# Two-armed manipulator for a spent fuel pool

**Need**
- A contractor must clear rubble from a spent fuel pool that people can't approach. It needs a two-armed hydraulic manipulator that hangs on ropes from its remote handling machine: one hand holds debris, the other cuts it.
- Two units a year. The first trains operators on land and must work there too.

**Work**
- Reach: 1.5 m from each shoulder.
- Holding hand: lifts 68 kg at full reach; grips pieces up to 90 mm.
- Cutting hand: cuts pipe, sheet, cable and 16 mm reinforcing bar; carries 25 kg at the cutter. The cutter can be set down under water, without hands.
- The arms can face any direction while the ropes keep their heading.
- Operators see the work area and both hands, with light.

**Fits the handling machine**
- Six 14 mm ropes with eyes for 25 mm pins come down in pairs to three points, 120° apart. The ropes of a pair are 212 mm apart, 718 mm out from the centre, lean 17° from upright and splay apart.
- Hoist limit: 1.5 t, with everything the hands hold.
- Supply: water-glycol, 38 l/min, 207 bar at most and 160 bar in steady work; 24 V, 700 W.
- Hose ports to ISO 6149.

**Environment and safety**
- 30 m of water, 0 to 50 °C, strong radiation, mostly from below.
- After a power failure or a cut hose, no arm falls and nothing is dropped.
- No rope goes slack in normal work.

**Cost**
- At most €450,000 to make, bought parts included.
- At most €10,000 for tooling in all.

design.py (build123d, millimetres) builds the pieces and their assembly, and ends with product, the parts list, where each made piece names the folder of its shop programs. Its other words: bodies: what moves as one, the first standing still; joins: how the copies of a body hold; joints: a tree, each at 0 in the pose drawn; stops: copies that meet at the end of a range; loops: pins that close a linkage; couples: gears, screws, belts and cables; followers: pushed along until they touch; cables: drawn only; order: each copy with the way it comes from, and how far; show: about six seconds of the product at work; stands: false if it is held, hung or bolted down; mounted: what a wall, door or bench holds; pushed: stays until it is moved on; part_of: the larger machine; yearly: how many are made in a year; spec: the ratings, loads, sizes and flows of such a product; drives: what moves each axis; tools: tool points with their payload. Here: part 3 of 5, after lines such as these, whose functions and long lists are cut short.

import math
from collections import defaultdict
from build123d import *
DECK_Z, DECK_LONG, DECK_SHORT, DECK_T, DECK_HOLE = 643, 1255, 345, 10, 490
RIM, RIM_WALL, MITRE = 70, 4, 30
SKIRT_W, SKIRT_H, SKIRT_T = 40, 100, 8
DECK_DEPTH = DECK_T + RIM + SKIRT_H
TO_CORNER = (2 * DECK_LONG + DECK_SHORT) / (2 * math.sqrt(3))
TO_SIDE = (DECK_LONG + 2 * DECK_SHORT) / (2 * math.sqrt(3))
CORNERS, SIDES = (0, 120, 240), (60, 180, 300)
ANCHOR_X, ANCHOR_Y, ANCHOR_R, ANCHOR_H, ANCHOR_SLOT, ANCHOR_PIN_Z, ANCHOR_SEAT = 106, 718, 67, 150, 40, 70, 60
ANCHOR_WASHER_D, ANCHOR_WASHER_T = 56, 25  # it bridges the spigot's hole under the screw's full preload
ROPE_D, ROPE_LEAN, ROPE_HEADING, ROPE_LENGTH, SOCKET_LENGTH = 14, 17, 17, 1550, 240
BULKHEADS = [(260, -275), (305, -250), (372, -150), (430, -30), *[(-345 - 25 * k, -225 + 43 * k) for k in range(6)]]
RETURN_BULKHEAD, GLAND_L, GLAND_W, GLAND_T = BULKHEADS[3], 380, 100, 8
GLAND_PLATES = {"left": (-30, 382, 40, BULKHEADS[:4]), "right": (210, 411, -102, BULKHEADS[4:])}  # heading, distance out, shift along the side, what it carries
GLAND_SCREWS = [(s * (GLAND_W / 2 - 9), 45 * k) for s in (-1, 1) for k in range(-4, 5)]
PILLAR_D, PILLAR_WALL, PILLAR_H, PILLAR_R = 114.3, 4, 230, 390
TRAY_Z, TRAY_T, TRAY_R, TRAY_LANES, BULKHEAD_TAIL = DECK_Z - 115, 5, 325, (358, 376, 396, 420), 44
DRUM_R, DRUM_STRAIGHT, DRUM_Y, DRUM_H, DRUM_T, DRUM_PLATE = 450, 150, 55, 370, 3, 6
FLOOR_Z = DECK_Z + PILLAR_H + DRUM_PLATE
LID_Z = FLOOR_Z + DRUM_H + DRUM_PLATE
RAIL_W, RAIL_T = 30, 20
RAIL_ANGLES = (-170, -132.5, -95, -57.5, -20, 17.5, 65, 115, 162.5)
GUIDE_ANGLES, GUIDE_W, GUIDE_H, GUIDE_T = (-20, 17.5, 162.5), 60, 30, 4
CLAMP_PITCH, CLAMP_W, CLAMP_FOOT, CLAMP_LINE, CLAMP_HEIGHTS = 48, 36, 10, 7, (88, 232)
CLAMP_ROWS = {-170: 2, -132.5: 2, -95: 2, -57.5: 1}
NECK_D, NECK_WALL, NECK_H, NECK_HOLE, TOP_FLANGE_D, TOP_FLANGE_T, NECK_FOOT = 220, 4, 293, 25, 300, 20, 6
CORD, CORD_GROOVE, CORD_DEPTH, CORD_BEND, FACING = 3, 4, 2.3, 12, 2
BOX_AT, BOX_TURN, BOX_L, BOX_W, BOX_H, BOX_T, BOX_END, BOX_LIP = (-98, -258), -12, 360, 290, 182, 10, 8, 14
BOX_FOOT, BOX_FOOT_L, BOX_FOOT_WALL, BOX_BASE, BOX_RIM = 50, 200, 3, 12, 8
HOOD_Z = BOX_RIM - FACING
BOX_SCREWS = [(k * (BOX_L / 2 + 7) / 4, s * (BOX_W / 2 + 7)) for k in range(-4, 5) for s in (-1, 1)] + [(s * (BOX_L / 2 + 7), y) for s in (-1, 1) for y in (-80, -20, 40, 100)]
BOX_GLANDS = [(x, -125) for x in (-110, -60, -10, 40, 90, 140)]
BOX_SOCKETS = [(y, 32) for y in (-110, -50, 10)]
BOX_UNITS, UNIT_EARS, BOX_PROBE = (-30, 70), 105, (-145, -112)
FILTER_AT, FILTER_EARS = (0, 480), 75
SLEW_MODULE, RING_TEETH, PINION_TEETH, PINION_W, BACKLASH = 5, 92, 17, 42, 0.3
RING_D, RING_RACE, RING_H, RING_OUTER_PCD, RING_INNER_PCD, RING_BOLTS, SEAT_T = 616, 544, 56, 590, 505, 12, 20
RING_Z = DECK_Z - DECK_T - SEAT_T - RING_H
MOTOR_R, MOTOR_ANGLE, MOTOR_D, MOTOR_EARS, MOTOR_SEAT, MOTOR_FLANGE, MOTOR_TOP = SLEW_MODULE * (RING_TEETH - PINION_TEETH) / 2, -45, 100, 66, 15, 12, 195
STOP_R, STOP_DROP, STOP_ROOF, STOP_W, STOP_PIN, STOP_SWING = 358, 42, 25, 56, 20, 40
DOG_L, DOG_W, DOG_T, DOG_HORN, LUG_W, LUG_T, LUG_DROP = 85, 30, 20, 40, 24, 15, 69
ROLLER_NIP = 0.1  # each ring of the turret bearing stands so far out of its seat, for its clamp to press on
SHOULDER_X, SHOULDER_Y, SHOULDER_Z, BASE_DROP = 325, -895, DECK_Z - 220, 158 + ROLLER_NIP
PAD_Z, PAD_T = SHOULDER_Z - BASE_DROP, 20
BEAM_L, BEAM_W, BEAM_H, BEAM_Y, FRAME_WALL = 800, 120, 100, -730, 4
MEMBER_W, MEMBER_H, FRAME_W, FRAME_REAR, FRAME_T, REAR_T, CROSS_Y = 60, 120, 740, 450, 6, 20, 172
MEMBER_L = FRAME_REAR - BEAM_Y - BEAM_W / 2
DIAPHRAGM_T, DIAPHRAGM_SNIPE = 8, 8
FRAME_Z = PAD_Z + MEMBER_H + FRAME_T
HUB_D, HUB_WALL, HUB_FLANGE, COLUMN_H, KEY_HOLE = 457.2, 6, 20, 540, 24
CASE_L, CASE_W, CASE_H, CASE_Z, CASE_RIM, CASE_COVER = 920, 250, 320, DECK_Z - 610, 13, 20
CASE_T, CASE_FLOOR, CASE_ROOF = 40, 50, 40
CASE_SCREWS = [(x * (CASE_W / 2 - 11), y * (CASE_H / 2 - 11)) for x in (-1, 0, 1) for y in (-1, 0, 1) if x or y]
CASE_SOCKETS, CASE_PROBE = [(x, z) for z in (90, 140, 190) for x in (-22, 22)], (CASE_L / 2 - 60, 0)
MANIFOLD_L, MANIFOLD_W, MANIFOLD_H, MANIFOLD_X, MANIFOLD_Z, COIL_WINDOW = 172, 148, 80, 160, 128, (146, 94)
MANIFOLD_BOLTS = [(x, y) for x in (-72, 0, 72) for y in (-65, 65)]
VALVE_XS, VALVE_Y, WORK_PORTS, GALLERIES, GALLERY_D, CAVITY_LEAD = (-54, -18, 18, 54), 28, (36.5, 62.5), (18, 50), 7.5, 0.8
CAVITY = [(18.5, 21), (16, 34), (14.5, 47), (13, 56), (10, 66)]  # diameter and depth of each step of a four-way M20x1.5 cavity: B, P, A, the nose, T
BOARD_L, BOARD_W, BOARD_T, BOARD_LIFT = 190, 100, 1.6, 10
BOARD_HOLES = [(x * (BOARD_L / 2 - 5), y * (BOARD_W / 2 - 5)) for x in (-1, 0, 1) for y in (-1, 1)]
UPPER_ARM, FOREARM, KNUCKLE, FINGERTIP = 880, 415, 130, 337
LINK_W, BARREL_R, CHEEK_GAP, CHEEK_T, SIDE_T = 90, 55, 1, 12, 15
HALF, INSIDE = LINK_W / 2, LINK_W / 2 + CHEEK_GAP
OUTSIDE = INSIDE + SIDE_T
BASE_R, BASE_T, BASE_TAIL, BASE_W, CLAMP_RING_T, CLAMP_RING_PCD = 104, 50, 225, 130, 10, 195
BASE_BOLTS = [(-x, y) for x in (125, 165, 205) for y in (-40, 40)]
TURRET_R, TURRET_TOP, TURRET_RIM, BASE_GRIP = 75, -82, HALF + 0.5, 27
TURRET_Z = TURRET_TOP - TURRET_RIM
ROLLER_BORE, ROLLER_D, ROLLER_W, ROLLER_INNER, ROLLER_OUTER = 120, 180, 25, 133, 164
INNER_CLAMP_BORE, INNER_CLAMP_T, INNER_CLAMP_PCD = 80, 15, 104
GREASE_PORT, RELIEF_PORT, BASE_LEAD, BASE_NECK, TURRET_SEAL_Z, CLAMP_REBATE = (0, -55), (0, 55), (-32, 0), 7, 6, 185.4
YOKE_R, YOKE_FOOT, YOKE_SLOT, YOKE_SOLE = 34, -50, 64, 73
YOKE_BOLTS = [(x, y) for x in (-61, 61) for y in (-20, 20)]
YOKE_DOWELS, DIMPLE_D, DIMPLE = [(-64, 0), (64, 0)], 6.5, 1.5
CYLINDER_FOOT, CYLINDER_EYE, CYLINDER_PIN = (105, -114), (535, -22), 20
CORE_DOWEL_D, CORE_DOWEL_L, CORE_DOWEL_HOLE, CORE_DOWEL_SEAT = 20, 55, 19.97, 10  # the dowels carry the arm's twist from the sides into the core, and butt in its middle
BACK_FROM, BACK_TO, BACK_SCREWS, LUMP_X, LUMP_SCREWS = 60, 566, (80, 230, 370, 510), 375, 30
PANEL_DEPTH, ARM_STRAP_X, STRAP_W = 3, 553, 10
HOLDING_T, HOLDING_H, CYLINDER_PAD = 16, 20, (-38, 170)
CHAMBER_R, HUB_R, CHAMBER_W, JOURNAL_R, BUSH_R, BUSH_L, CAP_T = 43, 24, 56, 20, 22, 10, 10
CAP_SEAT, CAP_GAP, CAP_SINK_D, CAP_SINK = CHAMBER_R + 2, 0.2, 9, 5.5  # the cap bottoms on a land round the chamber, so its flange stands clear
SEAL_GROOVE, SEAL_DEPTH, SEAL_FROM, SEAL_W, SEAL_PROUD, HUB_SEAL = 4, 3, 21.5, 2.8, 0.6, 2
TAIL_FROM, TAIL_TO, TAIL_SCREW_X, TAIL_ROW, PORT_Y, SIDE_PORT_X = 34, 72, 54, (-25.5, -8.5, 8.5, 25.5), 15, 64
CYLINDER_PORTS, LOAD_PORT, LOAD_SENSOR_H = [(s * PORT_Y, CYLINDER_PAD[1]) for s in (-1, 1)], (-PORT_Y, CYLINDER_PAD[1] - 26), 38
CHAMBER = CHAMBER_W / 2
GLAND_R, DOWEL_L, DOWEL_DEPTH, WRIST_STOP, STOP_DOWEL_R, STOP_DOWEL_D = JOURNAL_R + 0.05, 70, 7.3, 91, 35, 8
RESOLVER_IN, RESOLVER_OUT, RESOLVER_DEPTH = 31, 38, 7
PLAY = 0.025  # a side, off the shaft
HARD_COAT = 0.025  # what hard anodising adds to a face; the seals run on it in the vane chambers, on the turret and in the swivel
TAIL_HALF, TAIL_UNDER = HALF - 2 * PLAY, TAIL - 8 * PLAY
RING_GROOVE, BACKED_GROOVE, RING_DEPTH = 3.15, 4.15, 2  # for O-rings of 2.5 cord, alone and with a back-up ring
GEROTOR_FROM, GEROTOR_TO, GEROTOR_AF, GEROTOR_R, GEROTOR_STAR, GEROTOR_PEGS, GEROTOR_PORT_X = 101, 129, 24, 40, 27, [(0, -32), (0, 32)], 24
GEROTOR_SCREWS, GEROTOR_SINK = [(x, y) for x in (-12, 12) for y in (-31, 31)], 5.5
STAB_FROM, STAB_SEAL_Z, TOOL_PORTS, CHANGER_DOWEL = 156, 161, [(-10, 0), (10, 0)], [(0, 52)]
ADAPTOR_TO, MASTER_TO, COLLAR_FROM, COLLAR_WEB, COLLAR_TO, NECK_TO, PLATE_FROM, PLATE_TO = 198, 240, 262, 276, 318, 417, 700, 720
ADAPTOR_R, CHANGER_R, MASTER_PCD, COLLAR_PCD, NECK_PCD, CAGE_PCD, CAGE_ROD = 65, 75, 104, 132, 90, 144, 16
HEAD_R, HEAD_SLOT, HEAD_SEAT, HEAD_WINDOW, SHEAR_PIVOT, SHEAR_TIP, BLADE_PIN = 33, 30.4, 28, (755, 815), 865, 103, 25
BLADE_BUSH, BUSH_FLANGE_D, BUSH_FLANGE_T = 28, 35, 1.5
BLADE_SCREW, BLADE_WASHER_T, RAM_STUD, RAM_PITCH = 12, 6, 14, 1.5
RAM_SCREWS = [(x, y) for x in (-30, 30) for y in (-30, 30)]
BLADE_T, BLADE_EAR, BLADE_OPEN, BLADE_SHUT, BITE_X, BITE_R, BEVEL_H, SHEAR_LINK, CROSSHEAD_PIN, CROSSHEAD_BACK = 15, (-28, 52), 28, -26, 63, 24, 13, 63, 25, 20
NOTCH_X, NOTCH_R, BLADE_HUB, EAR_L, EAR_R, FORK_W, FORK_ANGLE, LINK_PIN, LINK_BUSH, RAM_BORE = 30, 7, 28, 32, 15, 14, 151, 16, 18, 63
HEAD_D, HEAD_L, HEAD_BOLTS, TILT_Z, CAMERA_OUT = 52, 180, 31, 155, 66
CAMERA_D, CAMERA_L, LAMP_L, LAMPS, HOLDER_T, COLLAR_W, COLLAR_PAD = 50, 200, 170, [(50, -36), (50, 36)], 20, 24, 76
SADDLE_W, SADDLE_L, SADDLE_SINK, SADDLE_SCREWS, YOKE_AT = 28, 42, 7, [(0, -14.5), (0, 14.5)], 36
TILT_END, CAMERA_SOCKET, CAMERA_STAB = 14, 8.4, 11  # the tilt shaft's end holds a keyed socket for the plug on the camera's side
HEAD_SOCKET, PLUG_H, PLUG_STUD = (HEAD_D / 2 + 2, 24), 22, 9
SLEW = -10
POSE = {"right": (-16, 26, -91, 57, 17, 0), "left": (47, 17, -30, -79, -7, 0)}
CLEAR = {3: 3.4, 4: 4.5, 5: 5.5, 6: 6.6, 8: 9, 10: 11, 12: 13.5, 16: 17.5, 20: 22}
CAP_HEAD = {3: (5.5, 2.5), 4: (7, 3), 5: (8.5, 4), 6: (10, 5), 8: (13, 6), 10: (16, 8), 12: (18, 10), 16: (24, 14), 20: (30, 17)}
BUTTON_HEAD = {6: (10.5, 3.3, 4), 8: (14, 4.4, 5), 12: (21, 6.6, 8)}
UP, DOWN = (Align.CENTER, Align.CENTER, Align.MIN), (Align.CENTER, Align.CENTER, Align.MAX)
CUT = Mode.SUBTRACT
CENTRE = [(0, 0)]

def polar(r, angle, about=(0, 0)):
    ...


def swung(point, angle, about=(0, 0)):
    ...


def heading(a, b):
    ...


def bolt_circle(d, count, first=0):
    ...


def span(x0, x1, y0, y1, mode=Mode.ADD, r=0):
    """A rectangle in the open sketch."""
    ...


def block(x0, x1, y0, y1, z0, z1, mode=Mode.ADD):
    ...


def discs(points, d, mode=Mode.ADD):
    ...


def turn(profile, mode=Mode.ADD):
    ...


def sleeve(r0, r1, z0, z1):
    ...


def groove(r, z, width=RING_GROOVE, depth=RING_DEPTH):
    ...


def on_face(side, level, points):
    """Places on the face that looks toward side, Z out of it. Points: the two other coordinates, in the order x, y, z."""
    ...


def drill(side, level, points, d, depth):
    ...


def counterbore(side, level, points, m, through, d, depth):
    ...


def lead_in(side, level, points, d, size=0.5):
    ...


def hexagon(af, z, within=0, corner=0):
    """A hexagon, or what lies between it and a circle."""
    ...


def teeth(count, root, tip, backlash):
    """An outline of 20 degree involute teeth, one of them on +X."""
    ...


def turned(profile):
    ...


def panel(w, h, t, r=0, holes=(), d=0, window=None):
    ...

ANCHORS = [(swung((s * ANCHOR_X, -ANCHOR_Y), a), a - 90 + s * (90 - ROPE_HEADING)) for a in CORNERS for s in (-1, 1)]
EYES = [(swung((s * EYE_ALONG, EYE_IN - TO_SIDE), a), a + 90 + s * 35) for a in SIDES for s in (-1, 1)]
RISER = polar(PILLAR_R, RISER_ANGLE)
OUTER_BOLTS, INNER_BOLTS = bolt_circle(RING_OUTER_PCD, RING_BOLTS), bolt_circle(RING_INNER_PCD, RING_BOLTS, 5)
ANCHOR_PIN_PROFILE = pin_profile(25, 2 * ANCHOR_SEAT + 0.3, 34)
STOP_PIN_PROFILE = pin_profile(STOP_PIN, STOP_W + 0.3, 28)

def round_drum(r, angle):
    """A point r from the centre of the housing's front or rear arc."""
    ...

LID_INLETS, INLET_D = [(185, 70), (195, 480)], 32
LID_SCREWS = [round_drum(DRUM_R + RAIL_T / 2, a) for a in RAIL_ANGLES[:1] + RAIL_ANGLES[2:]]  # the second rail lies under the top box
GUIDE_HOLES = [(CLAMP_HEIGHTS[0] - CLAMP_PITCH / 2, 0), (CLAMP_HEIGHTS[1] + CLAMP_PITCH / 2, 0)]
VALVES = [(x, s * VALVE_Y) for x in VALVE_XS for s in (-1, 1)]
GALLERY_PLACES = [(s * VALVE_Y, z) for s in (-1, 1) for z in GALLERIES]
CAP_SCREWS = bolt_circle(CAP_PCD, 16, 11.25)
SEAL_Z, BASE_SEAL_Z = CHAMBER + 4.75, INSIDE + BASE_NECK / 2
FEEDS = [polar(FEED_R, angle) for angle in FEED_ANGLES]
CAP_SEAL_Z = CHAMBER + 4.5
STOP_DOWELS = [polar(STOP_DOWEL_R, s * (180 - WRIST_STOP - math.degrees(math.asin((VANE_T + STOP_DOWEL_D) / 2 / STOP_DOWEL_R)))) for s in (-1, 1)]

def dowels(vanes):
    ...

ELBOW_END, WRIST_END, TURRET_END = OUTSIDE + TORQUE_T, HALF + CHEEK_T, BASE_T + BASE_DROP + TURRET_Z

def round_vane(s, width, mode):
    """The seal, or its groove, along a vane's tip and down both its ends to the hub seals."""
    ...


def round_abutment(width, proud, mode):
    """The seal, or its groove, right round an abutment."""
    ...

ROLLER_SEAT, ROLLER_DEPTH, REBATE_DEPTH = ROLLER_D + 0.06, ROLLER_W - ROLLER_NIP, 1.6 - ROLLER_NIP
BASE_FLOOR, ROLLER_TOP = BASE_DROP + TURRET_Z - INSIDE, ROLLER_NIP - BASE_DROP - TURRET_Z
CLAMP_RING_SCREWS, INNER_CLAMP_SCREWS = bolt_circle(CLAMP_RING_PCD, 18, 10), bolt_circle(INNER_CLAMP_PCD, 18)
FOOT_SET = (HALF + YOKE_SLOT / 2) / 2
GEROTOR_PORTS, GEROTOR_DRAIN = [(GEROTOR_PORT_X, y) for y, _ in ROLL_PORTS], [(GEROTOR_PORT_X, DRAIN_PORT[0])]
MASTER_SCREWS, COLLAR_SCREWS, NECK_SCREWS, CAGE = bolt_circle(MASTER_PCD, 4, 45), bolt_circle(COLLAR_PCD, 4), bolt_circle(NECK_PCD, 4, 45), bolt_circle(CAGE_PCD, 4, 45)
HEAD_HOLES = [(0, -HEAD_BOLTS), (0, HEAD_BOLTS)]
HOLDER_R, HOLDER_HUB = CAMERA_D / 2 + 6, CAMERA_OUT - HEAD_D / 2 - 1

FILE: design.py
def make_camera_saddle():
    """It is screwed to the camera's side, round its plug; both then go on along the tilt shaft."""
    with BuildPart() as saddle:
        with BuildSketch():
            span(-HOLDER_HUB, 3 - CAMERA_D / 2, -SADDLE_W / 2, SADDLE_W / 2)
            Circle(CAMERA_D / 2, mode=CUT)
        extrude(amount=SADDLE_L / 2, both=True)
        drill("-X", -HOLDER_HUB, CENTRE, TILT_END, HOLDER_HUB)
        lead_in("-X", -HOLDER_HUB, CENTRE, TILT_END)
        counterbore("-X", -HOLDER_HUB, SADDLE_SCREWS, 4, HOLDER_HUB, 8, SADDLE_SINK)
        drill("+Y", SADDLE_W / 2, [(6 - HOLDER_HUB, 0)], 6, SADDLE_W / 2)
    return saddle.part


# ---------------------------------------------------------------- bought parts
def cap_screw(m, length):
    head, key = CAP_HEAD[m]
    with BuildPart() as screw:
        turn([(0, -length), (m / 2, -length), (m / 2, 0), (head / 2, 0), (head / 2, m), (0, m)])
        extrude(hexagon(key, m), -0.55 * m, mode=CUT)
    return screw.part


def screw_heads(m, points):
    """A bought unit's own cap screws."""
    head, key = CAP_HEAD[m]
    with Locations(*points):
        Cylinder(head / 2, m, align=UP)
        with Locations(lift(m)):
            Cylinder(key / 2, m / 2, align=DOWN, mode=CUT)


def button_screw(m, length):
    head, high, key = BUTTON_HEAD[m]
    with BuildPart() as screw:
        turn([(0, -length), (m / 2, -length), (m / 2, 0), (head / 2, 0), (head / 2, 0.25 * high), (0.27 * head, high), (0, high)])
        extrude(hexagon(key, high), -0.6 * high, mode=CUT)
    return screw.part


def make_set_screw():
    with BuildPart() as screw:
        Cylinder(3, 8, align=DOWN)
        extrude(hexagon(3, 0), -3, mode=CUT)
    return screw.part


def nut(m, af, high):
    with BuildPart() as piece:
        extrude(hexagon(af, 0), high)
        drill("-Z", 0, CENTRE, m, high)
    return piece.part


def make_core_dowel():
    with BuildPart() as dowel:
        Cylinder(CORE_DOWEL_D / 2, CORE_DOWEL_L, align=UP)
        chamfer(dowel.edges().filter_by(GeomType.CIRCLE), 2)
    return dowel.part


def ring(bore, d, length):
    return turned(sleeve(bore / 2, d / 2, 0, length))


def bush(bore, d, length):
    """A ring with its edges broken."""
    r0, r1 = bore / 2, d / 2
    return turned([(r0 + 0.4, 0), (r1 - 0.4, 0), (r1, 0.4), (r1, length - 0.4), (r1 - 0.4, length), (r0 + 0.4, length), (r0, length - 0.4), (r0, 0.4)])


def pressed_bush(bore, seat, length, interference):
    """Its bore closes to size as it is pressed into its seat."""
    return bush(bore + interference, seat + interference, length)


def o_ring(bore, cord):
    with BuildPart() as seal:
        Torus((bore + cord) / 2, cord / 2)
    return seal.part


def laid_o_ring(size):
    with BuildPart() as seal:
        with BuildSketch(mode=Mode.PRIVATE) as way:
            RectangleRounded(*size, CORD_BEND)
        with BuildSketch(Plane.XZ):
            discs([(size[0] / 2, 0)], CORD)
        sweep(path=way.sketch_local.wire())
    return seal.part


def make_back_up_ring():
    with BuildPart() as backing:
        turn(sleeve(JOURNAL_R - RING_DEPTH, JOURNAL_R, 0, 1))
        with Locations(Pos(JOURNAL_R, 0) * Rot(-60, 0, 0)):
            Box(10, 0.2, 10, mode=CUT)
    return backing.part


def stud_fitting(m, stud, af, collar, d, length, bore=0):
    """A stud below z = 0; a hexagon and a round body above it."""
    with BuildPart() as fitting:
        turn([(0, -stud), (m / 2, -stud), (m / 2, 0), (d / 2, 0), (d / 2, length - 1), (d / 2 - 1, length), (0, length)] if m != d else sleeve(0, d / 2, -stud, length))
        extrude(hexagon(af, 0), collar)
        if bore:
            drill("+Z", length, CENTRE, bore, length + stud)
    return fitting.part


def feed_through(m, af, d, bore=0):
    """Screwed into a plate, with a plug or hose end on either side."""
    with BuildPart() as fitting:
        add(stud_fitting(m, GLAND_T, af, 14, d, 70, bore))
        turn(sleeve(bore / 2, m / 2 - 1, -BULKHEAD_TAIL, -GLAND_T))
    return fitting.part


def make_board_spacer():
    with BuildPart() as spacer:
        extrude(hexagon(5.5, 0), BOARD_LIFT)
        Cylinder(1.5, 6, align=DOWN)
        drill("+Z", BOARD_LIFT, CENTRE, 3, 7)
    return spacer.part


def make_underwater_connector():
    with BuildPart() as connector:
        turn([(0, -10), (8, -10), (8, 0), (13, 0), (13, 25), (19, 25), (19, 70), (15, 72), (15, 110), (18, 112), (18, 160), (11, 175), (11, 205), (0, 205)])
        extrude(hexagon(30, 0), 12)
    return connector.part


def make_elbow_gland():
    with BuildPart() as gland:
        turn([(0, -BOX_BASE), (8, -BOX_BASE), (8, 0), (12, 0), (12, 34), (0, 34)])
        with Locations(*on_face("+Y", 0, [(0, 22)])):
            Cylinder(10, 30, align=UP)
    return gland.part


def make_hoist_ring():
    with BuildPart() as eye:
        turn([(0, -28), (8, -28), (8, 0), (28, 0), (28, 8), (23, 10), (23, 44), (14, 46), (14, 62), (0, 62)])
        with Locations((56, 0, 24)):
            Torus(44, 9)
    return eye.part


def make_rope_socket():
    with BuildPart() as socket:
        with BuildSketch(Plane.XZ):
            Circle(29)
        extrude(amount=ANCHOR_SLOT / 2 - 0.5, both=True)
        turn([(0, 0), (16, 0), (16, SOCKET_LENGTH - 25), (10, SOCKET_LENGTH), (ROPE_D / 2, SOCKET_LENGTH), (ROPE_D / 2, 80), (0, 80)])
        drill("+Y", ANCHOR_SLOT, CENTRE, 25.1, 2 * ANCHOR_SLOT)
    return socket.part


def make_slewing_ring_outer():
    with BuildPart() as outer:
        turn(sleeve(RING_RACE / 2 + 0.05, RING_D / 2, 10, RING_H))
        drill("+Z", RING_H, OUTER_BOLTS, CLEAR[12], RING_H)
    return outer.part


def make_slewing_ring_inner():
    pitch_r = SLEW_MODULE * RING_TEETH / 2
    with BuildPart() as inner:
        Cylinder(RING_RACE / 2, RING_H - 10, align=UP)
        extrude(teeth(RING_TEETH, pitch_r - 0.8 * SLEW_MODULE, pitch_r + 1.25 * SLEW_MODULE, -BACKLASH), RING_H, dir=(0, 0, 1), mode=CUT)
        drill("-Z", 0, INNER_BOLTS, 12, 26)
    return inner.part


def make_slew_motor():
    with BuildPart() as motor:
        with BuildSketch(Plane.XY.offset(MOTOR_SEAT)):
            Circle(MOTOR_D / 2 + 3)
            SlotCenterToCenter(2 * MOTOR_EARS, 36, rotation=90)
            discs([(0, -MOTOR_EARS), (0, MOTOR_EARS)], CLEAR[12], CUT)
        extrude(amount=MOTOR_FLANGE)
        turn([(0, 0), (MOTOR_D / 2 - PLAY, 0), (MOTOR_D / 2 - PLAY, MOTOR_TOP, 8), (0, MOTOR_TOP)])
        drill("-Z", 0, CENTRE, 32.1, 58)
    return motor.part


PINION_TOP = RING_Z + 3 + PINION_W - DECK_Z


def make_slew_motor_shaft():
    with BuildPart() as shaft:
        turn([(0, PINION_TOP - PINION_W + 0.5), (12.49, PINION_TOP - PINION_W + 0.5), (12.49, PINION_TOP), (16, PINION_TOP), (16, 57.9), (0, 57.9)])
        block(0, 15.5, -3.99, 3.99, PINION_TOP - PINION_W + 4, PINION_TOP - 4)
        drill("-Z", PINION_TOP - PINION_W, CENTRE, 8, 22)
    return shaft.part


def eared_unit(length, width, high, ears, m, foot):
    with BuildPart() as unit:
        Box(length, width, high, align=UP)
        fillet(unit.edges().filter_by(Axis.Z), 6)
        Box(2 * ears + 20, width - 12, foot, align=UP)
        drill("-Z", 0, [(-ears, 0), (ears, 0)], CLEAR[m], foot)
    return unit.part


def holding_valve(spacing):
    """Its two cartridges screw through it straight into the actuator's ports, so no hose bears the load's pressure."""
    return panel(HOLDING_T, spacing + 20, HOLDING_H, 3, [(0, -spacing / 2), (0, spacing / 2)], 10.1)


def relief_body(bypass):
    """Each cartridge relieves its line into the other one."""
    spacing = WORK_PORTS[1] - WORK_PORTS[0]
    with BuildPart() as body:
        add(holding_valve(spacing))
        if bypass:
            drill("+Y", spacing / 2, [(0, HOLDING_H / 2)], bypass, spacing)
    return body.part


def make_hose_junction():
    with BuildPart() as junction:
        with BuildSketch(Plane.XZ) as outline:
            span(-50, 50, 0, 36)
            fillet(outline.vertices().group_by(Axis.Y)[-1], 24)
        extrude(amount=36, both=True)
        counterbore("+Z", 36, [(-LUMP_SCREWS, 0), (LUMP_SCREWS, 0)], 6, 36, 11.5, 24)
    return junction.part


def cartridge_valve(coils):
    """A sealed land in each step of the cavity, and a neck at each port."""
    lands = [p for (_, mouth), (d, _) in zip(CAVITY, CAVITY[1:4]) for p in ((4.5, -mouth - 1), (d / 2 - PLAY, -mouth - 1), (d / 2 - PLAY, -mouth - 5), (4.5, -mouth - 5))]
    top = 8 + 35 * coils
    with BuildPart() as valve:
        turn([(0, lands[-1][1]), *lands[-2::-1], (4.5, -10), (10, -10), (10, 8), (17, 8), (17, top), (7, top), (7, top + 8), (0, top + 8)])
        extrude(hexagon(24, 0), 8)
    return valve.part


def grommet(d, wall, bore):
    r = d / 2
    return turned([(bore / 2, -3), (r + 2, -3), (r + 2, 0), (r, 0), (r, wall), (r + 4, wall), (r + 4, wall + 3), (bore / 2, wall + 3)])


def make_vane_seal():
    with BuildPart() as seal:
        round_vane(1, SEAL_W, Mode.ADD)
    return seal.part


def make_abutment_seal():
    with BuildPart() as seal:
        round_abutment(SEAL_W, SEAL_PROUD, Mode.ADD)
    return seal.part


def make_shoulder_cylinder():
    """Along Z from its foot pin, which lies along Y."""
    with BuildPart() as barrel:
        turn([(0, 10), (18, 10), (30, 26), (30, 318), (31, 318), (31, 345), (14.05, 345), (14.05, 308), (25, 308), (25, 36), (0, 36)])
        Cylinder(20, YOKE_SLOT - 0.4, rotation=(90, 0, 0))
        x, z = CYLINDER_PAD  # the pad for the holding valve and the load sensor, with a steel pipe to each end
        block(x, -26, -PORT_Y - 10, PORT_Y + 10, LOAD_PORT[1] - 12, z + 12)
        for y, start, end in ((-PORT_Y, 40, z), (PORT_Y, z, 304)):
            with Locations((-27, y, start)):
                Cylinder(4, end - start, align=UP)
        drill("-X", x, [*CYLINDER_PORTS, LOAD_PORT], 10, 10)
        drill("+Y", HALF, CENTRE, CYLINDER_PIN, LINK_W)
    return barrel.part


def make_shoulder_rod():
    with BuildPart() as rod:
        turn([(0, -355), (24.95, -355), (24.95, -330), (14, -330), (14, 0), (0, 0)])
        Cylinder(18, 2 * INSIDE - 0.4, rotation=(90, 0, 0))
        drill("+Y", INSIDE, CENTRE, CYLINDER_PIN, 2 * INSIDE)
    return rod.part


def strap(width, low, high, r=0):
    with BuildPart() as band:
        with BuildSketch(Plane.YZ):
            span(-width / 2 - 0.8, width / 2 + 0.8, low - 0.8, high + 0.8, r=r + 0.8)
            span(-12, 12, high, high + 5)
            span(-width / 2, width / 2, low, high, CUT, r)
        extrude(amount=STRAP_W)
    return band.part


def gerotor_star(play):
    length = GEROTOR_TO - GEROTOR_FROM
    hub, star = 17 + play, GEROTOR_STAR + play
    return [(0, 1 - play), (hub, 1 - play), (hub, 5 - play), (star, 5 - play), (star, length - 5 + play), (hub, length - 5 + play), (hub, length - 1 + play), (0, length - 1 + play)]


def make_gerotor_stator():
    """A closed motor: its own two end plates set the star's side play and take the pressure's thrust."""
    length = GEROTOR_TO - GEROTOR_FROM
    with BuildPart() as stator:
        add(bush(35, 2 * (GEROTOR_R - PLAY - HARD_COAT), length))
        turn(gerotor_star(0.05), CUT)
        drill("-Z", 0, GEROTOR_PORTS, 6, 4)
        block(0, GEROTOR_PORT_X + 4, -3, 3, 0, 2, CUT)  # leads all leakage to the drain
        with Locations(*GEROTOR_PEGS):
            Cylinder(4 - PLAY - HARD_COAT, 7, align=DOWN)
        counterbore("+Z", length, GEROTOR_SCREWS, 5, length, CAP_SINK_D, GEROTOR_SINK)
    return stator.part


def make_gerotor_rotor():
    with BuildPart() as rotor:
        turn(gerotor_star(0))
        extrude(hexagon(GEROTOR_AF, 0), GEROTOR_TO, mode=CUT)
    return rotor.part


def make_tool_changer_master():
    with BuildPart() as master:
        lip = [(ADAPTOR_R + 0.05, ADAPTOR_TO), (ADAPTOR_R + 0.05, ADAPTOR_TO - 3.5), (ADAPTOR_R + 0.55, ADAPTOR_TO - 4), (CHANGER_R - 4, ADAPTOR_TO - 4)]  # its pilot, round the adaptor
        turn([(0, ADAPTOR_TO), *lip, (CHANGER_R, ADAPTOR_TO), (CHANGER_R, MASTER_TO), (35, MASTER_TO), (35, MASTER_TO + 8), (31, MASTER_TO + 12), (0, MASTER_TO + 12)])
        drill("-Z", ADAPTOR_TO, TOOL_PORTS, 5, COLLAR_FROM - ADAPTOR_TO)
        drill("-Z", ADAPTOR_TO, CHANGER_DOWEL, 6.1, 9)
        for side, s in (("+X", 1), ("-X", -1), ("+Y", 1)):  # the plungers by which the tool stand frees the lock
            with Locations(*on_face(side, s * (CHANGER_R - 5), [(0, 220)])):
                Cylinder(17, 22, align=UP)
                with Locations(lift(22)):
                    screw_heads(4, bolt_circle(23, 4, 45))
        counterbore("+Z", MASTER_TO, MASTER_SCREWS, 8, MASTER_TO - ADAPTOR_TO, 14, MASTER_TO - ADAPTOR_TO - 11)
    return master.part


def make_tool_changer_plate():
    with BuildPart() as plate:
        turn(sleeve(0, CHANGER_R, MASTER_TO, COLLAR_FROM))
        drill("-Z", MASTER_TO, CENTRE, 70.04, 12)
        drill("+Z", COLLAR_FROM, TOOL_PORTS, 10, 9)
        drill("+Z", COLLAR_FROM, TOOL_PORTS, 5, 10)
        counterbore("-Z", MASTER_TO, COLLAR_SCREWS, 8, COLLAR_FROM - MASTER_TO, 14, 11)
    return plate.part


def crosshead_z(blade_angle):
    x, y = swung(BLADE_EAR, blade_angle, (SHEAR_PIVOT, 0))
    return x - math.sqrt(SHEAR_LINK**2 - (y - CROSSHEAD_PIN) ** 2)


RAM_L, RAM_REAR, RAM_PIPE_X, CHECK_W, CHECK_L, CHECK_GRIP = 165, 520, 48, 50, 60, 30
RAM_PORTS, CHECK_PORTS, CHECK_SCREWS = [(0, -PORT_Y), (0, PORT_Y)], [(s * PORT_Y, RAM_REAR - 14) for s in (-1, 1)], [(-17, 0), (17, 0)]


def make_shear_cylinder():
    with BuildPart() as cylinder:
        with BuildSketch(Plane.XY.offset(PLATE_FROM)):
            RectangleRounded(80, 80, 5)
        extrude(amount=-125)
        turn(sleeve(0, 38, RAM_REAR, PLATE_FROM - 125))
        ends, tail = (crosshead_z(BLADE_OPEN) - RAM_L, crosshead_z(BLADE_SHUT) - RAM_L + 25), RAM_REAR + 14
        for (_, y), end in zip(RAM_PORTS, ends):  # from each port in the tail a steel pipe runs between two blocks to one end of the bore
            for z in (tail, end):
                block(25, RAM_PIPE_X + 8, y - 10, y + 10, z - 10, z + 10)
            with Locations((RAM_PIPE_X, y, tail)):
                Cylinder(5, end - tail, align=UP)
            drill("-Z", RAM_REAR, [(0, y)], 5, tail - RAM_REAR + 3)
            drill("+X", RAM_PIPE_X, [(y, tail)], 4, RAM_PIPE_X)
            drill("-Z", tail - 3, [(RAM_PIPE_X, y)], 5, end - tail + 6)
            drill("+X", RAM_PIPE_X, [(y, end)], 4, RAM_PIPE_X - 15)
        turn(sleeve(0, RAM_BORE / 2, *ends), CUT)
        drill("+Z", PLATE_FROM, CENTRE, 25.1, 60)
        drill("+Z", PLATE_FROM, RAM_SCREWS, 8, 18)
        drill("-Z", RAM_REAR, CHECK_SCREWS, 5, 13)
    return cylinder.part


def make_shear_check_valve():
    """It is screwed to the cylinder's tail and takes both hoses, so that no hose bears the ram's load."""
    with BuildPart() as valve:
        with BuildSketch(Plane.XY.offset(RAM_REAR)):
            RectangleRounded(CHECK_W, CHECK_W, 3)
        extrude(amount=-CHECK_L)
        drill("+X", CHECK_W / 2, CHECK_PORTS, 10, 10)
        drill("+X", CHECK_W / 2, CHECK_PORTS, 5, CHECK_W / 2 + 2)
        drill("+Z", RAM_REAR, RAM_PORTS, 5, RAM_REAR - CHECK_PORTS[0][1] + 1)  # its poppets and their pilot piston aren't drawn
        drill("+Z", RAM_REAR, RAM_PORTS, 9.2, 1.2)  # for O-rings 6 x 1.5
        counterbore("-Z", RAM_REAR - CHECK_L, CHECK_SCREWS, 5, CHECK_L, 9.5, CHECK_L - CHECK_GRIP)
    return valve.part


def make_blade_bush():
    """It slides under 190 MPa in a cut of 13 mm rebar, and bears 250 when the ram stalls."""
    bore, outside, end = BLADE_PIN / 2 + 0.01, BLADE_BUSH / 2 + 0.025, 0.3 - BLADE_T
    return turned([(bore, end), (outside - 0.4, end), (outside, end + 0.4), (outside, 0), (BUSH_FLANGE_D / 2, 0), (BUSH_FLANGE_D / 2, BUSH_FLANGE_T), (bore + 0.5, BUSH_FLANGE_T), (bore, BUSH_FLANGE_T - 0.5)])


def make_shear_ram():
    return turned([(0, -RAM_L), (RAM_BORE / 2 - 0.05, -RAM_L), (RAM_BORE / 2 - 0.05, 25 - RAM_L), (12.5, 25 - RAM_L), (12.5, -CROSSHEAD_BACK), (RAM_STUD / 2, -CROSSHEAD_BACK), (RAM_STUD / 2, -4), (0, -4)])


def camera_head_base(side_socket):
    with BuildPart() as base:
        turn([(0, 0), (38, 0), (38, 8), (HEAD_D / 2, 8), (HEAD_D / 2, 40), (15.05, 40), (15.05, 14), (0, 14)])
        drill("-Z", 0, HEAD_HOLES, CLEAR[5], 8)
        with Locations(lift(8)):
            screw_heads(4, [polar(HEAD_BOLTS + 1, a) for a in (-45, 45, 135, 180, 225)])
        if side_socket:
            x, z = HEAD_SOCKET
            block(x - 8, x, -9, 9, z - 9, z + 9)
            drill("+X", x, [(0, z)], 10, 11)
        else:
            drill("-Z", 0, CENTRE, 10, 11)
    return base.part


def make_camera_head_body():
    with BuildPart() as body:
        turn([(0, 14.1), (15, 14.1), (15, 40.1), (HEAD_D / 2, 40.1), (HEAD_D / 2, HEAD_L, 3), (0, HEAD_L)])
        drill("+X", HEAD_D / 2, [(0, TILT_Z)], 20.1, 40)
    return body.part


def make_camera_head_shaft():
    r, shoulder, end, socket = TILT_END / 2 - PLAY, HEAD_D / 2 + 1, CAMERA_OUT - CAMERA_D / 2 - 1, CAMERA_SOCKET / 2
    return turned([(2.5, -13.9), (10, -13.9), (10, shoulder), (r, shoulder), (r, end), (socket + 0.5, end), (socket, end - 1), (socket, end - CAMERA_STAB), (2.5, end - CAMERA_STAB)])


STAB_SEAL_X = CAMERA_D / 2 + CAMERA_STAB - 4


def make_camera():
    r, z = CAMERA_D / 2, CAMERA_L / 2
    stab = CAMERA_SOCKET / 2 - 2 * PLAY
    plug = turned([(0, 0), (stab, 0), *groove(stab, STAB_SEAL_X, 2, 1.15), (stab, r + CAMERA_STAB), (0, r + CAMERA_STAB)])
    with BuildPart() as camera:
        turn([(0, -z), (r - 2, -z), (r, 2 - z), *groove(r, 10 - z, 0.8, 0.5), *groove(r, z - 42, 0.8, 0.5), (r, z), (r - 5, z), (r - 5, z - 6), (0, z - 6)])  # with the seams of its cap and hood
        add(on_face("-X", 0, CENTRE)[0] * plug)
        drill("-X", -r, SADDLE_SCREWS, 4, 7)
    return camera.part


def make_lamp():
    r, z = CAMERA_D / 2, CAMERA_L / 2
    return turned([(0, z - LAMP_L - 30), (10, z - LAMP_L - 30), (r, z - LAMP_L), *groove(r, z - 30, 0.8, 0.5), (r, z), (r - 5, z), (r - 5, z - 6), (0, z - 6)])


# ---------------------------------------------------------------- where each copy goes, and in which order
PLACES, BODIES = defaultdict(list), defaultdict(list, deck=[])
ORDER, JOINS, JOINTS, LOOPS, STOPS, DRIVES, TOOLS, CABLES = [], [], [], [], [], [], [], []
BENCHES, LOCKED_SCREW = [ORDER], "Button screw M8x20 with thread lock"
X, Y, Z, NX, NY, NZ = (1, 0, 0), (0, 1, 0), (0, 0, 1), (-1, 0, 0), (0, -1, 0), (0, 0, -1)
FLIP, SIDEWAYS, AXIAL = Rot(180, 0, 0), Rot(90, 0, 0), Plane.YZ.location


def point(frame, *p):
    return [round(v, 4) for v in (frame * Pos(*p or (0, 0, 0))).position]


def direction(frame, way):
    return [round(v, 7) for v in (frame * Pos(*way)).position - frame.position]


def lift(z):
    return Pos(0, 0, z)


def copy_of(piece, body, place):
    PLACES[piece].append(place)
    BODIES[body].append(f"{piece}-{len(PLACES[piece])}")
    return BODIES[body][-1]


def step(names, frame, way, travel):
    BENCHES[-1].append({"put": list(names), "from": direction(frame, way), "travel": travel})


def put(piece, body, place, way=Z, travel=80, **joins):
    """One copy, which comes from way (in its own axes), joined to others by weld=, press=, glue= and so on."""
    name = copy_of(piece, body, place)
    step([name], place, way, travel)
    for how, others in joins.items():
        JOINS.extend([name, other, how] for other in ([others] if isinstance(others, str) else others))
    return name


def fit(piece, body, frame, side, level, points, travel=30):
    """Screws, fittings or plugs in one face."""
    places = [frame * at for at in on_face(side, level, points)]
    names = [copy_of(piece, body, at) for at in places]
    step(names, places[0], Z, travel)
    return names


def press_in(piece, body, frame, side, level, points, into):
    JOINS.extend([name, into, "press"] for name in fit(piece, body, frame, side, level, points, 60))


def detour(frame, *moves):
    """The last step comes round a corner: these moves, from its place outward."""
    BENCHES[-1][-1] = {"put": BENCHES[-1][-1]["put"], "path": [direction(frame, move) for move in moves]}


def wrap(piece, body, place, round_what):
    name = copy_of(piece, body, place)
    BENCHES[-1].append({"put": [name], "in_place": "wound"})
    JOINS.append([name, round_what, "clamp"])


class Aside:
    """What is put inside this block is built on the bench, and then comes in as one."""

    def __init__(self, name, frame, way=Z, travel=120):
        self.name, self.arrival = name, (frame, way, travel)

    def __enter__(self):
        BENCHES.append([])

    def __exit__(self, *error):
        ORDER.append({"group": self.name, "steps": BENCHES.pop()})
        step(["@" + self.name], *self.arrival)


def joint(name, on, moves, frame, axis, limits=None, now=0, kind="hinge"):
    JOINTS.append({"name": name, "type": kind, "on": on, "moves": moves, "at": point(frame), "axis": direction(frame, axis)})
    if limits:
        JOINTS[-1]["range"] = [round(v - now, 3) for v in limits]


def drive(name, fixed, moving, rated, peak, speed, held=True):
    """Rated at 160 bar, peak at 207 bar. held: without power, by the slew's spring brake, a valve on the actuator itself, or a camera head's worm."""
    DRIVES.append({"joint": name, "by": [fixed, moving], "rated": rated, "peak": peak, "speed": speed, "brake": held})


def hold(piece, body, frame, side, level, ports, cartridge="Holding valve cartridge"):
    """A holding or relief valve on two ports."""
    a, b = on_face(side, level, ports)
    out = a.z_axis.direction
    place = frame * Plane((a.position + b.position) / 2, x_dir=(b.position - a.position).cross(out), z_dir=out).location
    put(piece, body, place, travel=30)
    fit(cartridge, body, place, "+Z", HOLDING_H, [(0, s * math.dist(*ports) / 2) for s in (-1, 1)], 40)


def keep_pin(pin, profile, washer, body, place, thick=3, screw=LOCKED_SCREW):
    """A headed pin, and the washer and screw at its far end."""
    grip = -profile[0][1]
    name = put(pin, body, place, travel=grip + 10)
    put(washer, body, place * lift(-grip) * FLIP, travel=20)
    fit(screw, body, place, "-Z", -grip - thick, CENTRE)
    return name


def lay_deck():
    deck = lift(DECK_Z)
    plate = put("Deck plate", "deck", deck * lift(-DECK_T))
    rims, skirts = [], []
    for a in range(0, 360, 60):
        kind, out = ("Short", TO_CORNER) if a in CORNERS else ("Long", TO_SIDE)
        edge = deck * Rot(0, 0, a) * Pos(0, -out)
        rims.append(put(f"{kind} rim", "deck", edge * Pos(0, RIM / 2, -DECK_T - RIM / 2), NY, 150, weld=[plate, *rims[-1:], *rims[:a == 300]]))
        skirts.append(put(f"{kind} skirt", "deck", edge * Pos(0, SKIRT_W, -DECK_DEPTH) * Rot(0, 0, 180), NZ, 150, weld=[rims[-1], *skirts[-1:], *skirts[:a == 300]]))
    put("Ring seat", "deck", lift(RING_Z + RING_H), NZ, 200, weld=plate)
    put("Riser tray", "deck", lift(TRAY_Z) * Rot(0, 0, GLAND_PLATES["left"][0]), NZ, 100, weld=skirts[1])
    put("Motor plate", "deck", MOTOR, weld=plate)
    clevis = put("Slew stop clevis", "deck", SLEW_STOP, NY, 200, weld=plate)
    pillars = [put("Pillar", "deck", deck * Pos(*polar(PILLAR_R, a - 90)), weld=plate) for a in CORNERS]
    floor = put("Housing floor", "deck", lift(FLOOR_Z - DRUM_PLATE), weld=pillars)
    rear = put("Housing shell", "deck", Pos(0, DRUM_Y, FLOOR_Z), weld=floor)
    front = put("Housing shell", "deck", Pos(0, DRUM_Y, FLOOR_Z) * Rot(0, 0, 180), travel=400, weld=[floor, rear])
    rails = {a: Pos(*round_drum(DRUM_R + RAIL_T / 2, a), FLOOR_Z) * Rot(0, 0, a) for a in RAIL_ANGLES}
    for a, rail in rails.items():
        put("Housing rail", "deck", rail, X, weld=[floor, front if a < 0 else rear])
    for a, count in CLAMP_ROWS.items():
        for z in CLAMP_HEIGHTS[:count]:
            clamp = rails[a] * Plane((RAIL_T / 2, 0, z), x_dir=Z, z_dir=Y).location
            put("Line clamp", "deck", clamp, Y)
            for piece, level in (("Spacer sleeve 10", 0), ("Screw M6x20", CLAMP_FOOT)):
                fit(piece, "deck", clamp, "+Y", level, [(s * CLAMP_PITCH / 2, 0) for s in (-1, 1)])
    for a in GUIDE_ANGLES:
        guide = rails[a] * Plane((RAIL_T / 2, 0, 0), x_dir=Z, z_dir=X).location
        put("Cable guide", "deck", guide)
        fit("Screw M6x16", "deck", guide, "+Z", GUIDE_T, GUIDE_HOLES)
    fit("Deck grommet", "deck", deck, "-Z", 0, [RISER])
    fit("Floor grommet", "deck", Location(), "+Z", FLOOR_Z - DRUM_PLATE, [RISER])
    for side, (a, out, along, _) in GLAND_PLATES.items():
        glands = deck * Rot(0, 0, a) * Pos(out, along)
        put(f"{side.title()} gland plate", "deck", glands)
        fit("Screw M6x16", "deck", glands, "+Z", GLAND_T, GLAND_SCREWS)
    fit("Bulkhead fitting", "deck", deck, "+Z", GLAND_T, [RETURN_BULKHEAD], 80)
    fit("Bulkhead connector", "deck", deck, "+Z", GLAND_T, [at for at in BULKHEADS if at != RETURN_BULKHEAD], 80)
    for at, a in EYES:
        put("Hoist ring", "deck", deck * Pos(*at) * Rot(0, 0, a), travel=40)
    fit("Nut M16", "deck", deck, "-Z", -DECK_T, [at for at, _ in EYES])
    dog = put("Slew stop dog", "slew stop dog", SLEW_STOP, NY)
    keep_pin("Slew stop pin", STOP_PIN_PROFILE, "Pin washer", "deck", SLEW_STOP * lift(STOP_W / 2))
    joint("slew stop dog", "deck", "slew stop dog", SLEW_STOP, Z, (-STOP_SWING, STOP_SWING))
    STOPS.extend({"joint": "slew stop dog", "at": end, "between": [dog, clevis]} for end in JOINTS[-1]["range"])
    fit("Landing buffer", "deck", deck, "-Z", -DECK_DEPTH, [swung((0, 16 - TO_SIDE), a) for a in SIDES])
    for at, a in ANCHORS:
        anchor = deck * Pos(*at) * Rot(0, 0, a)
        rope = anchor * lift(ANCHOR_PIN_Z) * Rot(0, ROPE_LEAN, 0)
        with Aside(f"rope anchor {len(PLACES['Rope anchor']) + 1}", anchor):
            put("Rope anchor", "deck", anchor)
            socket = put("Rope socket", "deck", rope, travel=150)
            keep_pin("Anchor pin", ANCHOR_PIN_PROFILE, "Pin washer", "deck", anchor * on_face("+Y", ANCHOR_SEAT, [(0, ANCHOR_PIN_Z)])[0])
            put("Wire rope", "deck", rope * lift(80), travel=200, crimp=socket)
        put("Anchor washer", "deck", anchor * lift(-DECK_T) * FLIP)
        fit("Screw M16x45", "deck", anchor, "-Z", -DECK_T - ANCHOR_WASHER_T, CENTRE)


def lay_slew():
    with Aside("slew motor", MOTOR, Z, 720):
        motor, shaft = copy_of("Slew motor", "deck", MOTOR), copy_of("Slew motor shaft", "slew pinion", MOTOR)
        step([motor, shaft], MOTOR, Z, 50)
        pinion = put("Slew pinion", "slew pinion", MOTOR * lift(PINION_TOP - PINION_W), NZ)
        put("Pin washer", "slew pinion", MOTOR * lift(PINION_TOP - PINION_W) * FLIP)
        fit(LOCKED_SCREW, "slew pinion", MOTOR, "-Z", PINION_TOP - PINION_W - 3, CENTRE)
    fit("Screw M12x25", "deck", MOTOR, "+Z", MOTOR_SEAT + MOTOR_FLANGE, [(0, -MOTOR_EARS), (0, MOTOR_EARS)], 620)
    geared = lift(RING_Z) * Rot(0, 0, MOTOR_ANGLE)
    inner = copy_of("Slewing ring inner", "frame", geared)
    step([copy_of("Slewing ring outer", "deck", lift(RING_Z)), inner], geared, NZ, 200)
    fit("Screw M12x65", "deck", lift(RING_Z), "-Z", 10, OUTER_BOLTS, 80)
    with Aside("slewing frame", FRAME, NZ, 600):
        lay_frame(geared)
    fit("Screw M12x40", "frame", geared, "-Z", -HUB_FLANGE, INNER_BOLTS, 330)
    joint("slew", "deck", "frame", geared, Z, (-180, 180), SLEW)
    joint("slew pinion", "deck", "slew pinion", MOTOR, Z)
    # Ramped over two seconds the loaded slew takes 80 N m. When its valve slams shut, the motor pumps through the bypass orifice, which brakes with 90 N m at full speed;
    # the brake's throttle lets the springs set it 3 s later, on a frame that has almost come to rest. So no stop slackens a rope
    drive("slew", motor, shaft, 1500, 2000, 6)
    return {"follows": "slew pinion", "drive": "slew", "ratio": RING_TEETH / PINION_TEETH, "between": [pinion, inner]}

def lay_frame(geared):
    middle = PAD_Z + MEMBER_H / 2
    pad = put("Beam pad", "frame", FRAME * Pos(0, BEAM_Y, PAD_Z))
    in_beam = FRAME * Pos(0, BEAM_Y, PAD_Z + PAD_T + BEAM_H / 2)
    beam = put("Shoulder beam", "frame", in_beam, weld=pad)
    for s in (-1, 1):  # dressed to fit the tube, with a TIG fillet along each edge from its open end
        put("Beam diaphragm", "frame", in_beam * Rot(0, 0, s * 90) * SIDEWAYS * lift(FRAME_W / 2 - DIAPHRAGM_T), weld=beam)
    sides = [put("Side member", "frame", FRAME * Pos(s * (FRAME_W - MEMBER_W) / 2, FRAME_REAR - MEMBER_L / 2, middle) * Rot(0, 0, 90), X, weld=[beam, pad]) for s in (-1, 1)]
    cross = [put("Cross member", "frame", FRAME * Pos(0, s * CROSS_Y, middle), travel=150, weld=sides) for s in (-1, 1)]
    plate = put("Frame plate", "frame", FRAME * lift(FRAME_Z - FRAME_T), weld=[beam, *sides, *cross])
    put("Hose column", "frame", FRAME * lift(FRAME_Z), weld=plate)
    hub = put("Hub tube", "frame", FRAME * lift(FRAME_Z), travel=600, weld=plate)
    put("Hub flange", "frame", geared * lift(-HUB_FLANGE), travel=500, weld=hub)
    put("Slew stop lug", "frame", FRAME * Rot(0, 0, -90) * lift(SLEW_STOP.position.Z - LUG_DROP - LUG_T), X, weld=hub)
    rear = put("Rear plate", "frame", FRAME * Pos(0, FRAME_REAR + REAR_T, middle) * SIDEWAYS, NZ, weld=sides)
    front = put("Valve box front", "frame", CASE * Pos(0, CASE_T - CASE_W / 2, CASE_H / 2) * SIDEWAYS, NZ, weld=rear)
    slabs = [put(f"Valve box {slab}", "frame", CASE * lift(z), Y, weld=front) for slab, z in (("floor", 0), ("roof", CASE_H - CASE_ROOF))]
    back = put("Valve box back", "frame", CASE * Pos(0, CASE_W / 2, CASE_H / 2) * SIDEWAYS, NZ, weld=slabs)
    for end in CASE_ENDS:
        put("Valve box rim", "frame", end, weld=[front, back, *slabs])
    fit("Leak probe", "frame", CASE, "+Z", CASE_FLOOR, [CASE_PROBE])
    detour(CASE, (0, 0, 20), (120, 0, 0))
    fit("Bulkhead connector", "frame", CASE, "-Y", -CASE_W / 2, CASE_SOCKETS, 80)
    for arm, manifold in MANIFOLDS.items():
        with Aside(f"{arm} manifold", manifold, NZ, 100):
            lay_manifold(arm, manifold)
        fit("Screw M8x100", "frame", manifold, "-Z", 0, MANIFOLD_BOLTS, 110)
    for end, board in zip(CASE_ENDS, BOARDS.values()):
        outside = CASE_RIM - FACING + CASE_COVER
        with Aside(f"valve box cover {len(PLACES['Valve box cover']) + 1}", end):
            put("Valve box cover", "frame", end * lift(outside) * FLIP)
            put("Valve box O-ring", "frame", end * lift(CASE_RIM + CORD_DEPTH / 2), NZ)
            fit("Board spacer", "frame", board, "+Z", 0, BOARD_HOLES)
            put("Valve driver board", "frame", board * lift(BOARD_LIFT))
            fit("Screw M3x6", "frame", board, "+Z", BOARD_LIFT + BOARD_T, BOARD_HOLES)
        fit("Screw M6x30", "frame", end, "+Z", outside, CASE_SCREWS, 40)


def sections(arm):
    """A manifold's valves: place, valve, and the relief on its work ports, which stands on the manifold's outer side.
    Where a holding valve bears the load, the spool opens both hoses to the return at centre, so that the holding valve relieves freely and its pilots are vented."""
    vented, blocked = ("Cartridge valve", None), ("Closed-centre valve", "Cross-port relief")
    slew = ("Closed-centre valve", "Slew relief") if arm == "left" else ("Brake valve", None)
    uses = {"shoulder pitch": vented, "jaws or shear": vented, "elbow": vented, "shoulder yaw": blocked, "wrist pitch": vented, "wrist roll": blocked, "wrist yaw": vented, "slew": slew}
    return [(x, HAND[arm] * y, *use) for (x, y), use in zip(VALVES, uses.values())]


def lay_manifold(arm, manifold):
    put("Manifold", "frame", manifold)
    put("Manifold O-ring", "frame", manifold * lift(MANIFOLD_H - CORD_DEPTH / 2))
    for x, y, valve, relief in sections(arm):
        face, ports = ("frame", manifold, "+Y" if y > 0 else "-Y", math.copysign(MANIFOLD_W / 2, y)), [(x, z) for z in WORK_PORTS]
        fit(valve, "frame", manifold, "+Z", MANIFOLD_H, [(x, y)], 70)
        if relief:
            hold(relief, *face, ports, "Relief cartridge")
        elif valve == "Brake valve":
            fit("Brake throttle", *face, ports[:1])
            fit("Port plug", *face, ports[1:])
        else:
            fit("Hose fitting", *face, ports)
    fit("Banjo fitting", "frame", manifold, "+X", MANIFOLD_L / 2, GALLERY_PLACES)
    fit("Port plug", "frame", manifold, "-X", -MANIFOLD_L / 2, GALLERY_PLACES)


def lay_lid():
    stand = Pos(*FILTER_AT, FLOOR_Z)
    put("Filter and shut-off valve", "deck", stand, travel=400)
    fit("Screw M6x20", "deck", stand, "+Z", 14, [(-FILTER_EARS, 0), (FILTER_EARS, 0)])
    with Aside("lid", lift(LID_Z), travel=60):
        lid = put("Housing lid", "deck", lift(LID_Z - DRUM_PLATE))
        put("Neck foot", "deck", lift(LID_Z), weld=lid)
        neck = put("Neck", "deck", NECK, weld=lid)
        put("Top flange", "deck", lift(LID_Z + NECK_H), weld=neck)
        feet = [put("Top box foot", "deck", TOP_BOX * Pos(s * 150, 15, -BOX_BASE - BOX_FOOT / 2) * Rot(0, 0, 90), weld=lid) for s in (-1, 1)]
        put("Top box base", "deck", TOP_BOX * lift(-BOX_BASE), NY, 350, weld=feet)
        fit("Lid grommet", "deck", Location(), "+Z", LID_Z - DRUM_PLATE, LID_INLETS)
        fit("Neck grommet", "deck", NECK, "+X", NECK_D / 2 - NECK_WALL - 1, [(0, NECK_H - NECK_HOLE)])
        fit("Elbow gland", "deck", TOP_BOX, "-Z", -BOX_BASE, BOX_GLANDS, 14)
        for unit, y in zip(("Terminal rail", "Camera network switch"), BOX_UNITS):
            put(unit, "deck", TOP_BOX * Pos(0, y))
            fit("Screw M4x12", "deck", TOP_BOX, "+Z", 6, [(-UNIT_EARS, y), (UNIT_EARS, y)])
        fit("Leak probe", "deck", TOP_BOX, "+Z", 0, [BOX_PROBE])
        put("Top box O-ring", "deck", TOP_BOX * lift(-FACING - CORD_DEPTH / 2))
    fit(LOCKED_SCREW, "deck", lift(LID_Z), "+Z", 0, LID_SCREWS, 400)
    hood = TOP_BOX * lift(HOOD_Z)
    with Aside("top box hood", hood, travel=40):
        rim = put("Top box rim", "deck", TOP_BOX * lift(-FACING))
        sides = [put("Top box side", "deck", hood * Rot(0, 0, a) * Pos(0, BOX_END - BOX_W / 2, (BOX_H - BOX_T) / 2) * SIDEWAYS, weld=rim) for a in (0, 180)]
        ends = [put("Top box end", "deck", hood * Pos(BOX_L / 2 - BOX_END, 0) * AXIAL, weld=[rim, *sides]),
                put("Top box socket end", "deck", hood * Pos(-BOX_L / 2, 0) * AXIAL, NZ, weld=[rim, *sides])]
        put("Top box hood", "deck", hood * lift(BOX_H - BOX_T), weld=sides + ends)
        fit("Underwater connector", "deck", hood, "-X", -BOX_L / 2, BOX_SOCKETS)
    fit("Screw M5x16", "deck", hood, "+Z", 0, BOX_SCREWS, 205)


def lay_actuator(name, housing, cap, shaft, case_body, shaft_body, case, rotor, vanes):
    """A vane actuator, built on the bench. case and rotor: the places of its housing and of its shaft."""
    barrel = put(housing, case_body, case)
    put("Pivot bush", case_body, case * lift(-HALF), NZ, press=barrel)
    put("Hub seal", case_body, case * lift(-CHAMBER - HUB_SEAL))
    for k in range(vanes):
        at = case * Rot(0, 0, 180 * k)
        with Aside(f"{name} abutment {k + 1}", case):
            abutment = put("Abutment", case_body, at)
            put("Abutment seal", case_body, at, Y, 20)
            for x, y in dowels(1):
                put("Abutment dowel", case_body, at * Pos(x, y, -DOWEL_L / 2), press=abutment)
    with Aside(f"{name} rotor", case, travel=140):
        spindle = put(shaft, shaft_body, rotor)
        for face in (rotor, rotor * FLIP):
            put("O-ring 36x2.5", shaft_body, face * lift(SEAL_Z - 0.5))
            put("Back-up ring", shaft_body, face * lift(SEAL_Z + 1))
        for k in range(vanes):
            put("Vane seal", shaft_body, rotor * Rot(0, 0, 180 * k), X, 25)
    if vanes == 1:
        fit("Stop dowel", case_body, case, "+Z", -CHAMBER - DOWEL_DEPTH, STOP_DOWELS, 80)
    with Aside(f"{name} cap", case):
        lid = put(cap, case_body, case)
        put("Pivot bush", case_body, case * lift(HALF - BUSH_L), press=lid)
        put("Hub seal", case_body, case * lift(CHAMBER + HUB_SEAL) * FLIP)
        put("O-ring 87x2", case_body, case * lift(CAP_SEAL_Z), NZ)
    fit("Screw M5x16", case_body, case, "+Z", HALF - CAP_SINK, CAP_SCREWS)
    if housing == "Turret":
        put("O-ring 36x2.5", shaft_body, rotor * lift(BASE_SEAL_Z))
        seat = case * lift(ROLLER_TOP - ROLLER_W)
        step([copy_of("Turret bearing inner", case_body, seat), copy_of("Turret bearing outer", shaft_body, seat)], case, NZ, 60)
        put("Inner bearing clamp", case_body, seat * FLIP)
        fit("Screw M8x25", case_body, seat * FLIP, "+Z", INNER_CLAMP_T - 8, INNER_CLAMP_SCREWS)
        put("Ring resolver rotor", case_body, case * FLIP * lift(HALF), glue=barrel)
        return barrel, spindle
    put("Ring resolver stator", case_body, case * lift(RESOLVER_DEPTH - HALF) * FLIP, glue=barrel)
    for face in (case, case * FLIP):  # picked by thickness, so that they meet the cheeks after 0.05, while the vane still has 0.1
        put("Joint thrust washer", case_body, face * lift(HALF))
    ends = [(-PORT_Y, 0), (PORT_Y, 0)]
    if housing == "Wrist yaw housing":
        press_in("Sealing plug 4", case_body, case, "+X", TAIL_TO - 4, ends, barrel)  # expanders go in loose, and their pins spread their barbs
        hold("Holding valve", case_body, case, "-Z", -TAIL_UNDER, [(SIDE_PORT_X, y) for y, _ in ends])
    else:
        hold("Holding valve", case_body, case, "+X", TAIL_TO, ends)
    return barrel, spindle


def vane_stops(shaft):
    """The last joint ends on the last two stop dowels."""
    count = len(PLACES["Stop dowel"])
    STOPS.extend({"joint": JOINTS[-1]["name"], "at": end, "between": [shaft, f"Stop dowel-{count - k}"]} for k, end in enumerate(JOINTS[-1]["range"]))


def arm_frames(arm):
    """X along each link, Y to its left."""
    yaw, pitch, elbow, wrist_pitch, wrist_yaw, roll = POSE[arm]
    at = {"base": FRAME * Pos(HAND[arm] * SHOULDER_X, SHOULDER_Y, SHOULDER_Z) * Rot(0, 0, -90)}
    at["turret"] = at["base"] * Rot(0, 0, yaw)
    at["upper arm"] = at["turret"] * Rot(0, -pitch, 0)
    at["forearm"] = at["upper arm"] * Pos(UPPER_ARM, 0) * Rot(0, -elbow, 0)
    at["knuckle"] = at["forearm"] * Pos(FOREARM, 0) * Rot(0, -wrist_pitch, 0)
    at["wrist"] = at["knuckle"] * Pos(KNUCKLE, 0) * Rot(0, 0, wrist_yaw)
    at["hand"] = at["wrist"] * Rot(roll, 0, 0)
    return at


def lay_shoulder(arm):
    at, body = ARMS[arm], f"{arm} turret"
    base, case, middle = at["base"] * lift(-BASE_DROP), at["turret"] * lift(TURRET_Z), HAND[arm] * 30
    rotor = at["base"] * Rot(0, 0, middle + 90) * lift(TURRET_Z) * FLIP
    plate = put("Arm base", "frame", base, NZ)
    fit("Screw M16x45", "frame", base, "-Z", -BASE_GRIP, BASE_BOLTS, 70)
    put("Ring resolver stator", "frame", base * lift(BASE_FLOOR - RESOLVER_DEPTH), glue=plate)
    with Aside(f"{arm} turret", base, travel=60):
        turret, shaft = lay_actuator(f"{arm} turret", "Turret", "Turret cap", "Turret shaft", body, "frame", case, rotor, 2)
    put("O-ring 180x2", "frame", base * lift((ROLLER_NIP - REBATE_DEPTH) / 2), travel=100)
    with Aside(f"{arm} bearing clamp", base, travel=100):
        put("Bearing clamp", "frame", base * lift(ROLLER_NIP))
        put("Turret seal", "frame", base * lift(ROLLER_NIP + TURRET_SEAL_Z))
    fit("Screw M8x25", "frame", base, "+Z", ROLLER_NIP + CLAMP_RING_T, CLAMP_RING_SCREWS, 100)
    fit("Hose fitting", "frame", rotor, "+Z", TURRET_END, FEEDS)
    for piece, place in (("Resolver plug", BASE_LEAD), ("Grease relief valve", RELIEF_PORT), ("Port plug", GREASE_PORT)):
        fit(piece, "frame", base, "-Z", -BASE_T, [place])
    press_in("Yoke dowel", body, case, "+Z", TURRET_RIM - 12, YOKE_DOWELS, turret)
    yoke = at["turret"] * SIDEWAYS
    put("Shoulder yoke", body, yoke, Y, 20)
    fit("Screw M12x55", body, yoke, "+Y", YOKE_FOOT, YOKE_BOLTS, 60)
    pin = put("Shoulder pin", body, yoke, travel=120)
    fit("Set screw", body, yoke, "+Y", JOURNAL_R - DIMPLE + 8, CENTRE)
    put("Resolver rotor", body, yoke * lift(OUTSIDE + 1), glue=pin)
    for face in (yoke, yoke * FLIP):
        put("Thrust washer", body, face * lift(HALF))
    joint(f"{arm} shoulder yaw", "frame", body, base, Z, (middle - 62, middle + 62), POSE[arm][0])
    drive(f"{arm} shoulder yaw", turret, shaft, 1040, 1350, 25, held=False)  # no weight turns it; its valve shuts at centre, and a knock opens its cross-port relief

    eye = swung(CYLINDER_EYE, POSE[arm][1])
    foot = at["turret"] * Pos(CYLINDER_FOOT[0], 0, CYLINDER_FOOT[1]) * Rot(0, 90 - heading(CYLINDER_FOOT, eye), 0)
    end = foot * lift(math.dist(CYLINDER_FOOT, eye))
    at["cylinder"] = foot
    with Aside(f"{arm} shoulder cylinder", foot, travel=80):
        barrel, rod = copy_of("Shoulder cylinder", f"{arm} cylinder", foot), copy_of("Shoulder rod", f"{arm} rod", end)
        step([barrel, rod], foot, Z, 80)
        hold("Holding valve", f"{arm} cylinder", foot, "-X", CYLINDER_PAD[0], CYLINDER_PORTS)
        fit("Load sensor", f"{arm} cylinder", foot, "-X", CYLINDER_PAD[0], [LOAD_PORT])
    put("Cylinder foot pin", body, yoke * Pos(*CYLINDER_FOOT), travel=95)
    fit("Set screw", body, yoke, "-Y", CYLINDER_FOOT[1] - CYLINDER_PIN / 2 + DIMPLE - 8, [(CYLINDER_FOOT[0], FOOT_SET)])
    joint(f"{arm} shoulder pitch", body, f"{arm} upper arm", yoke, Z, (-25, 80), POSE[arm][1])
    joint(f"{arm} cylinder foot", body, f"{arm} cylinder", foot, Y)
    joint(f"{arm} cylinder stroke", f"{arm} cylinder", f"{arm} rod", foot * lift(330), Z, kind="slide")
    LOOPS.append({"between": [f"{arm} rod", f"{arm} upper arm"], "at": point(end), "axis": direction(end, Y)})
    drive(f"{arm} shoulder pitch", barrel, rod, 2000, 2600, 20)  # on its shortest lever, 72, less friction; on its longest, 155, the cylinder stalls at 6,300 N m
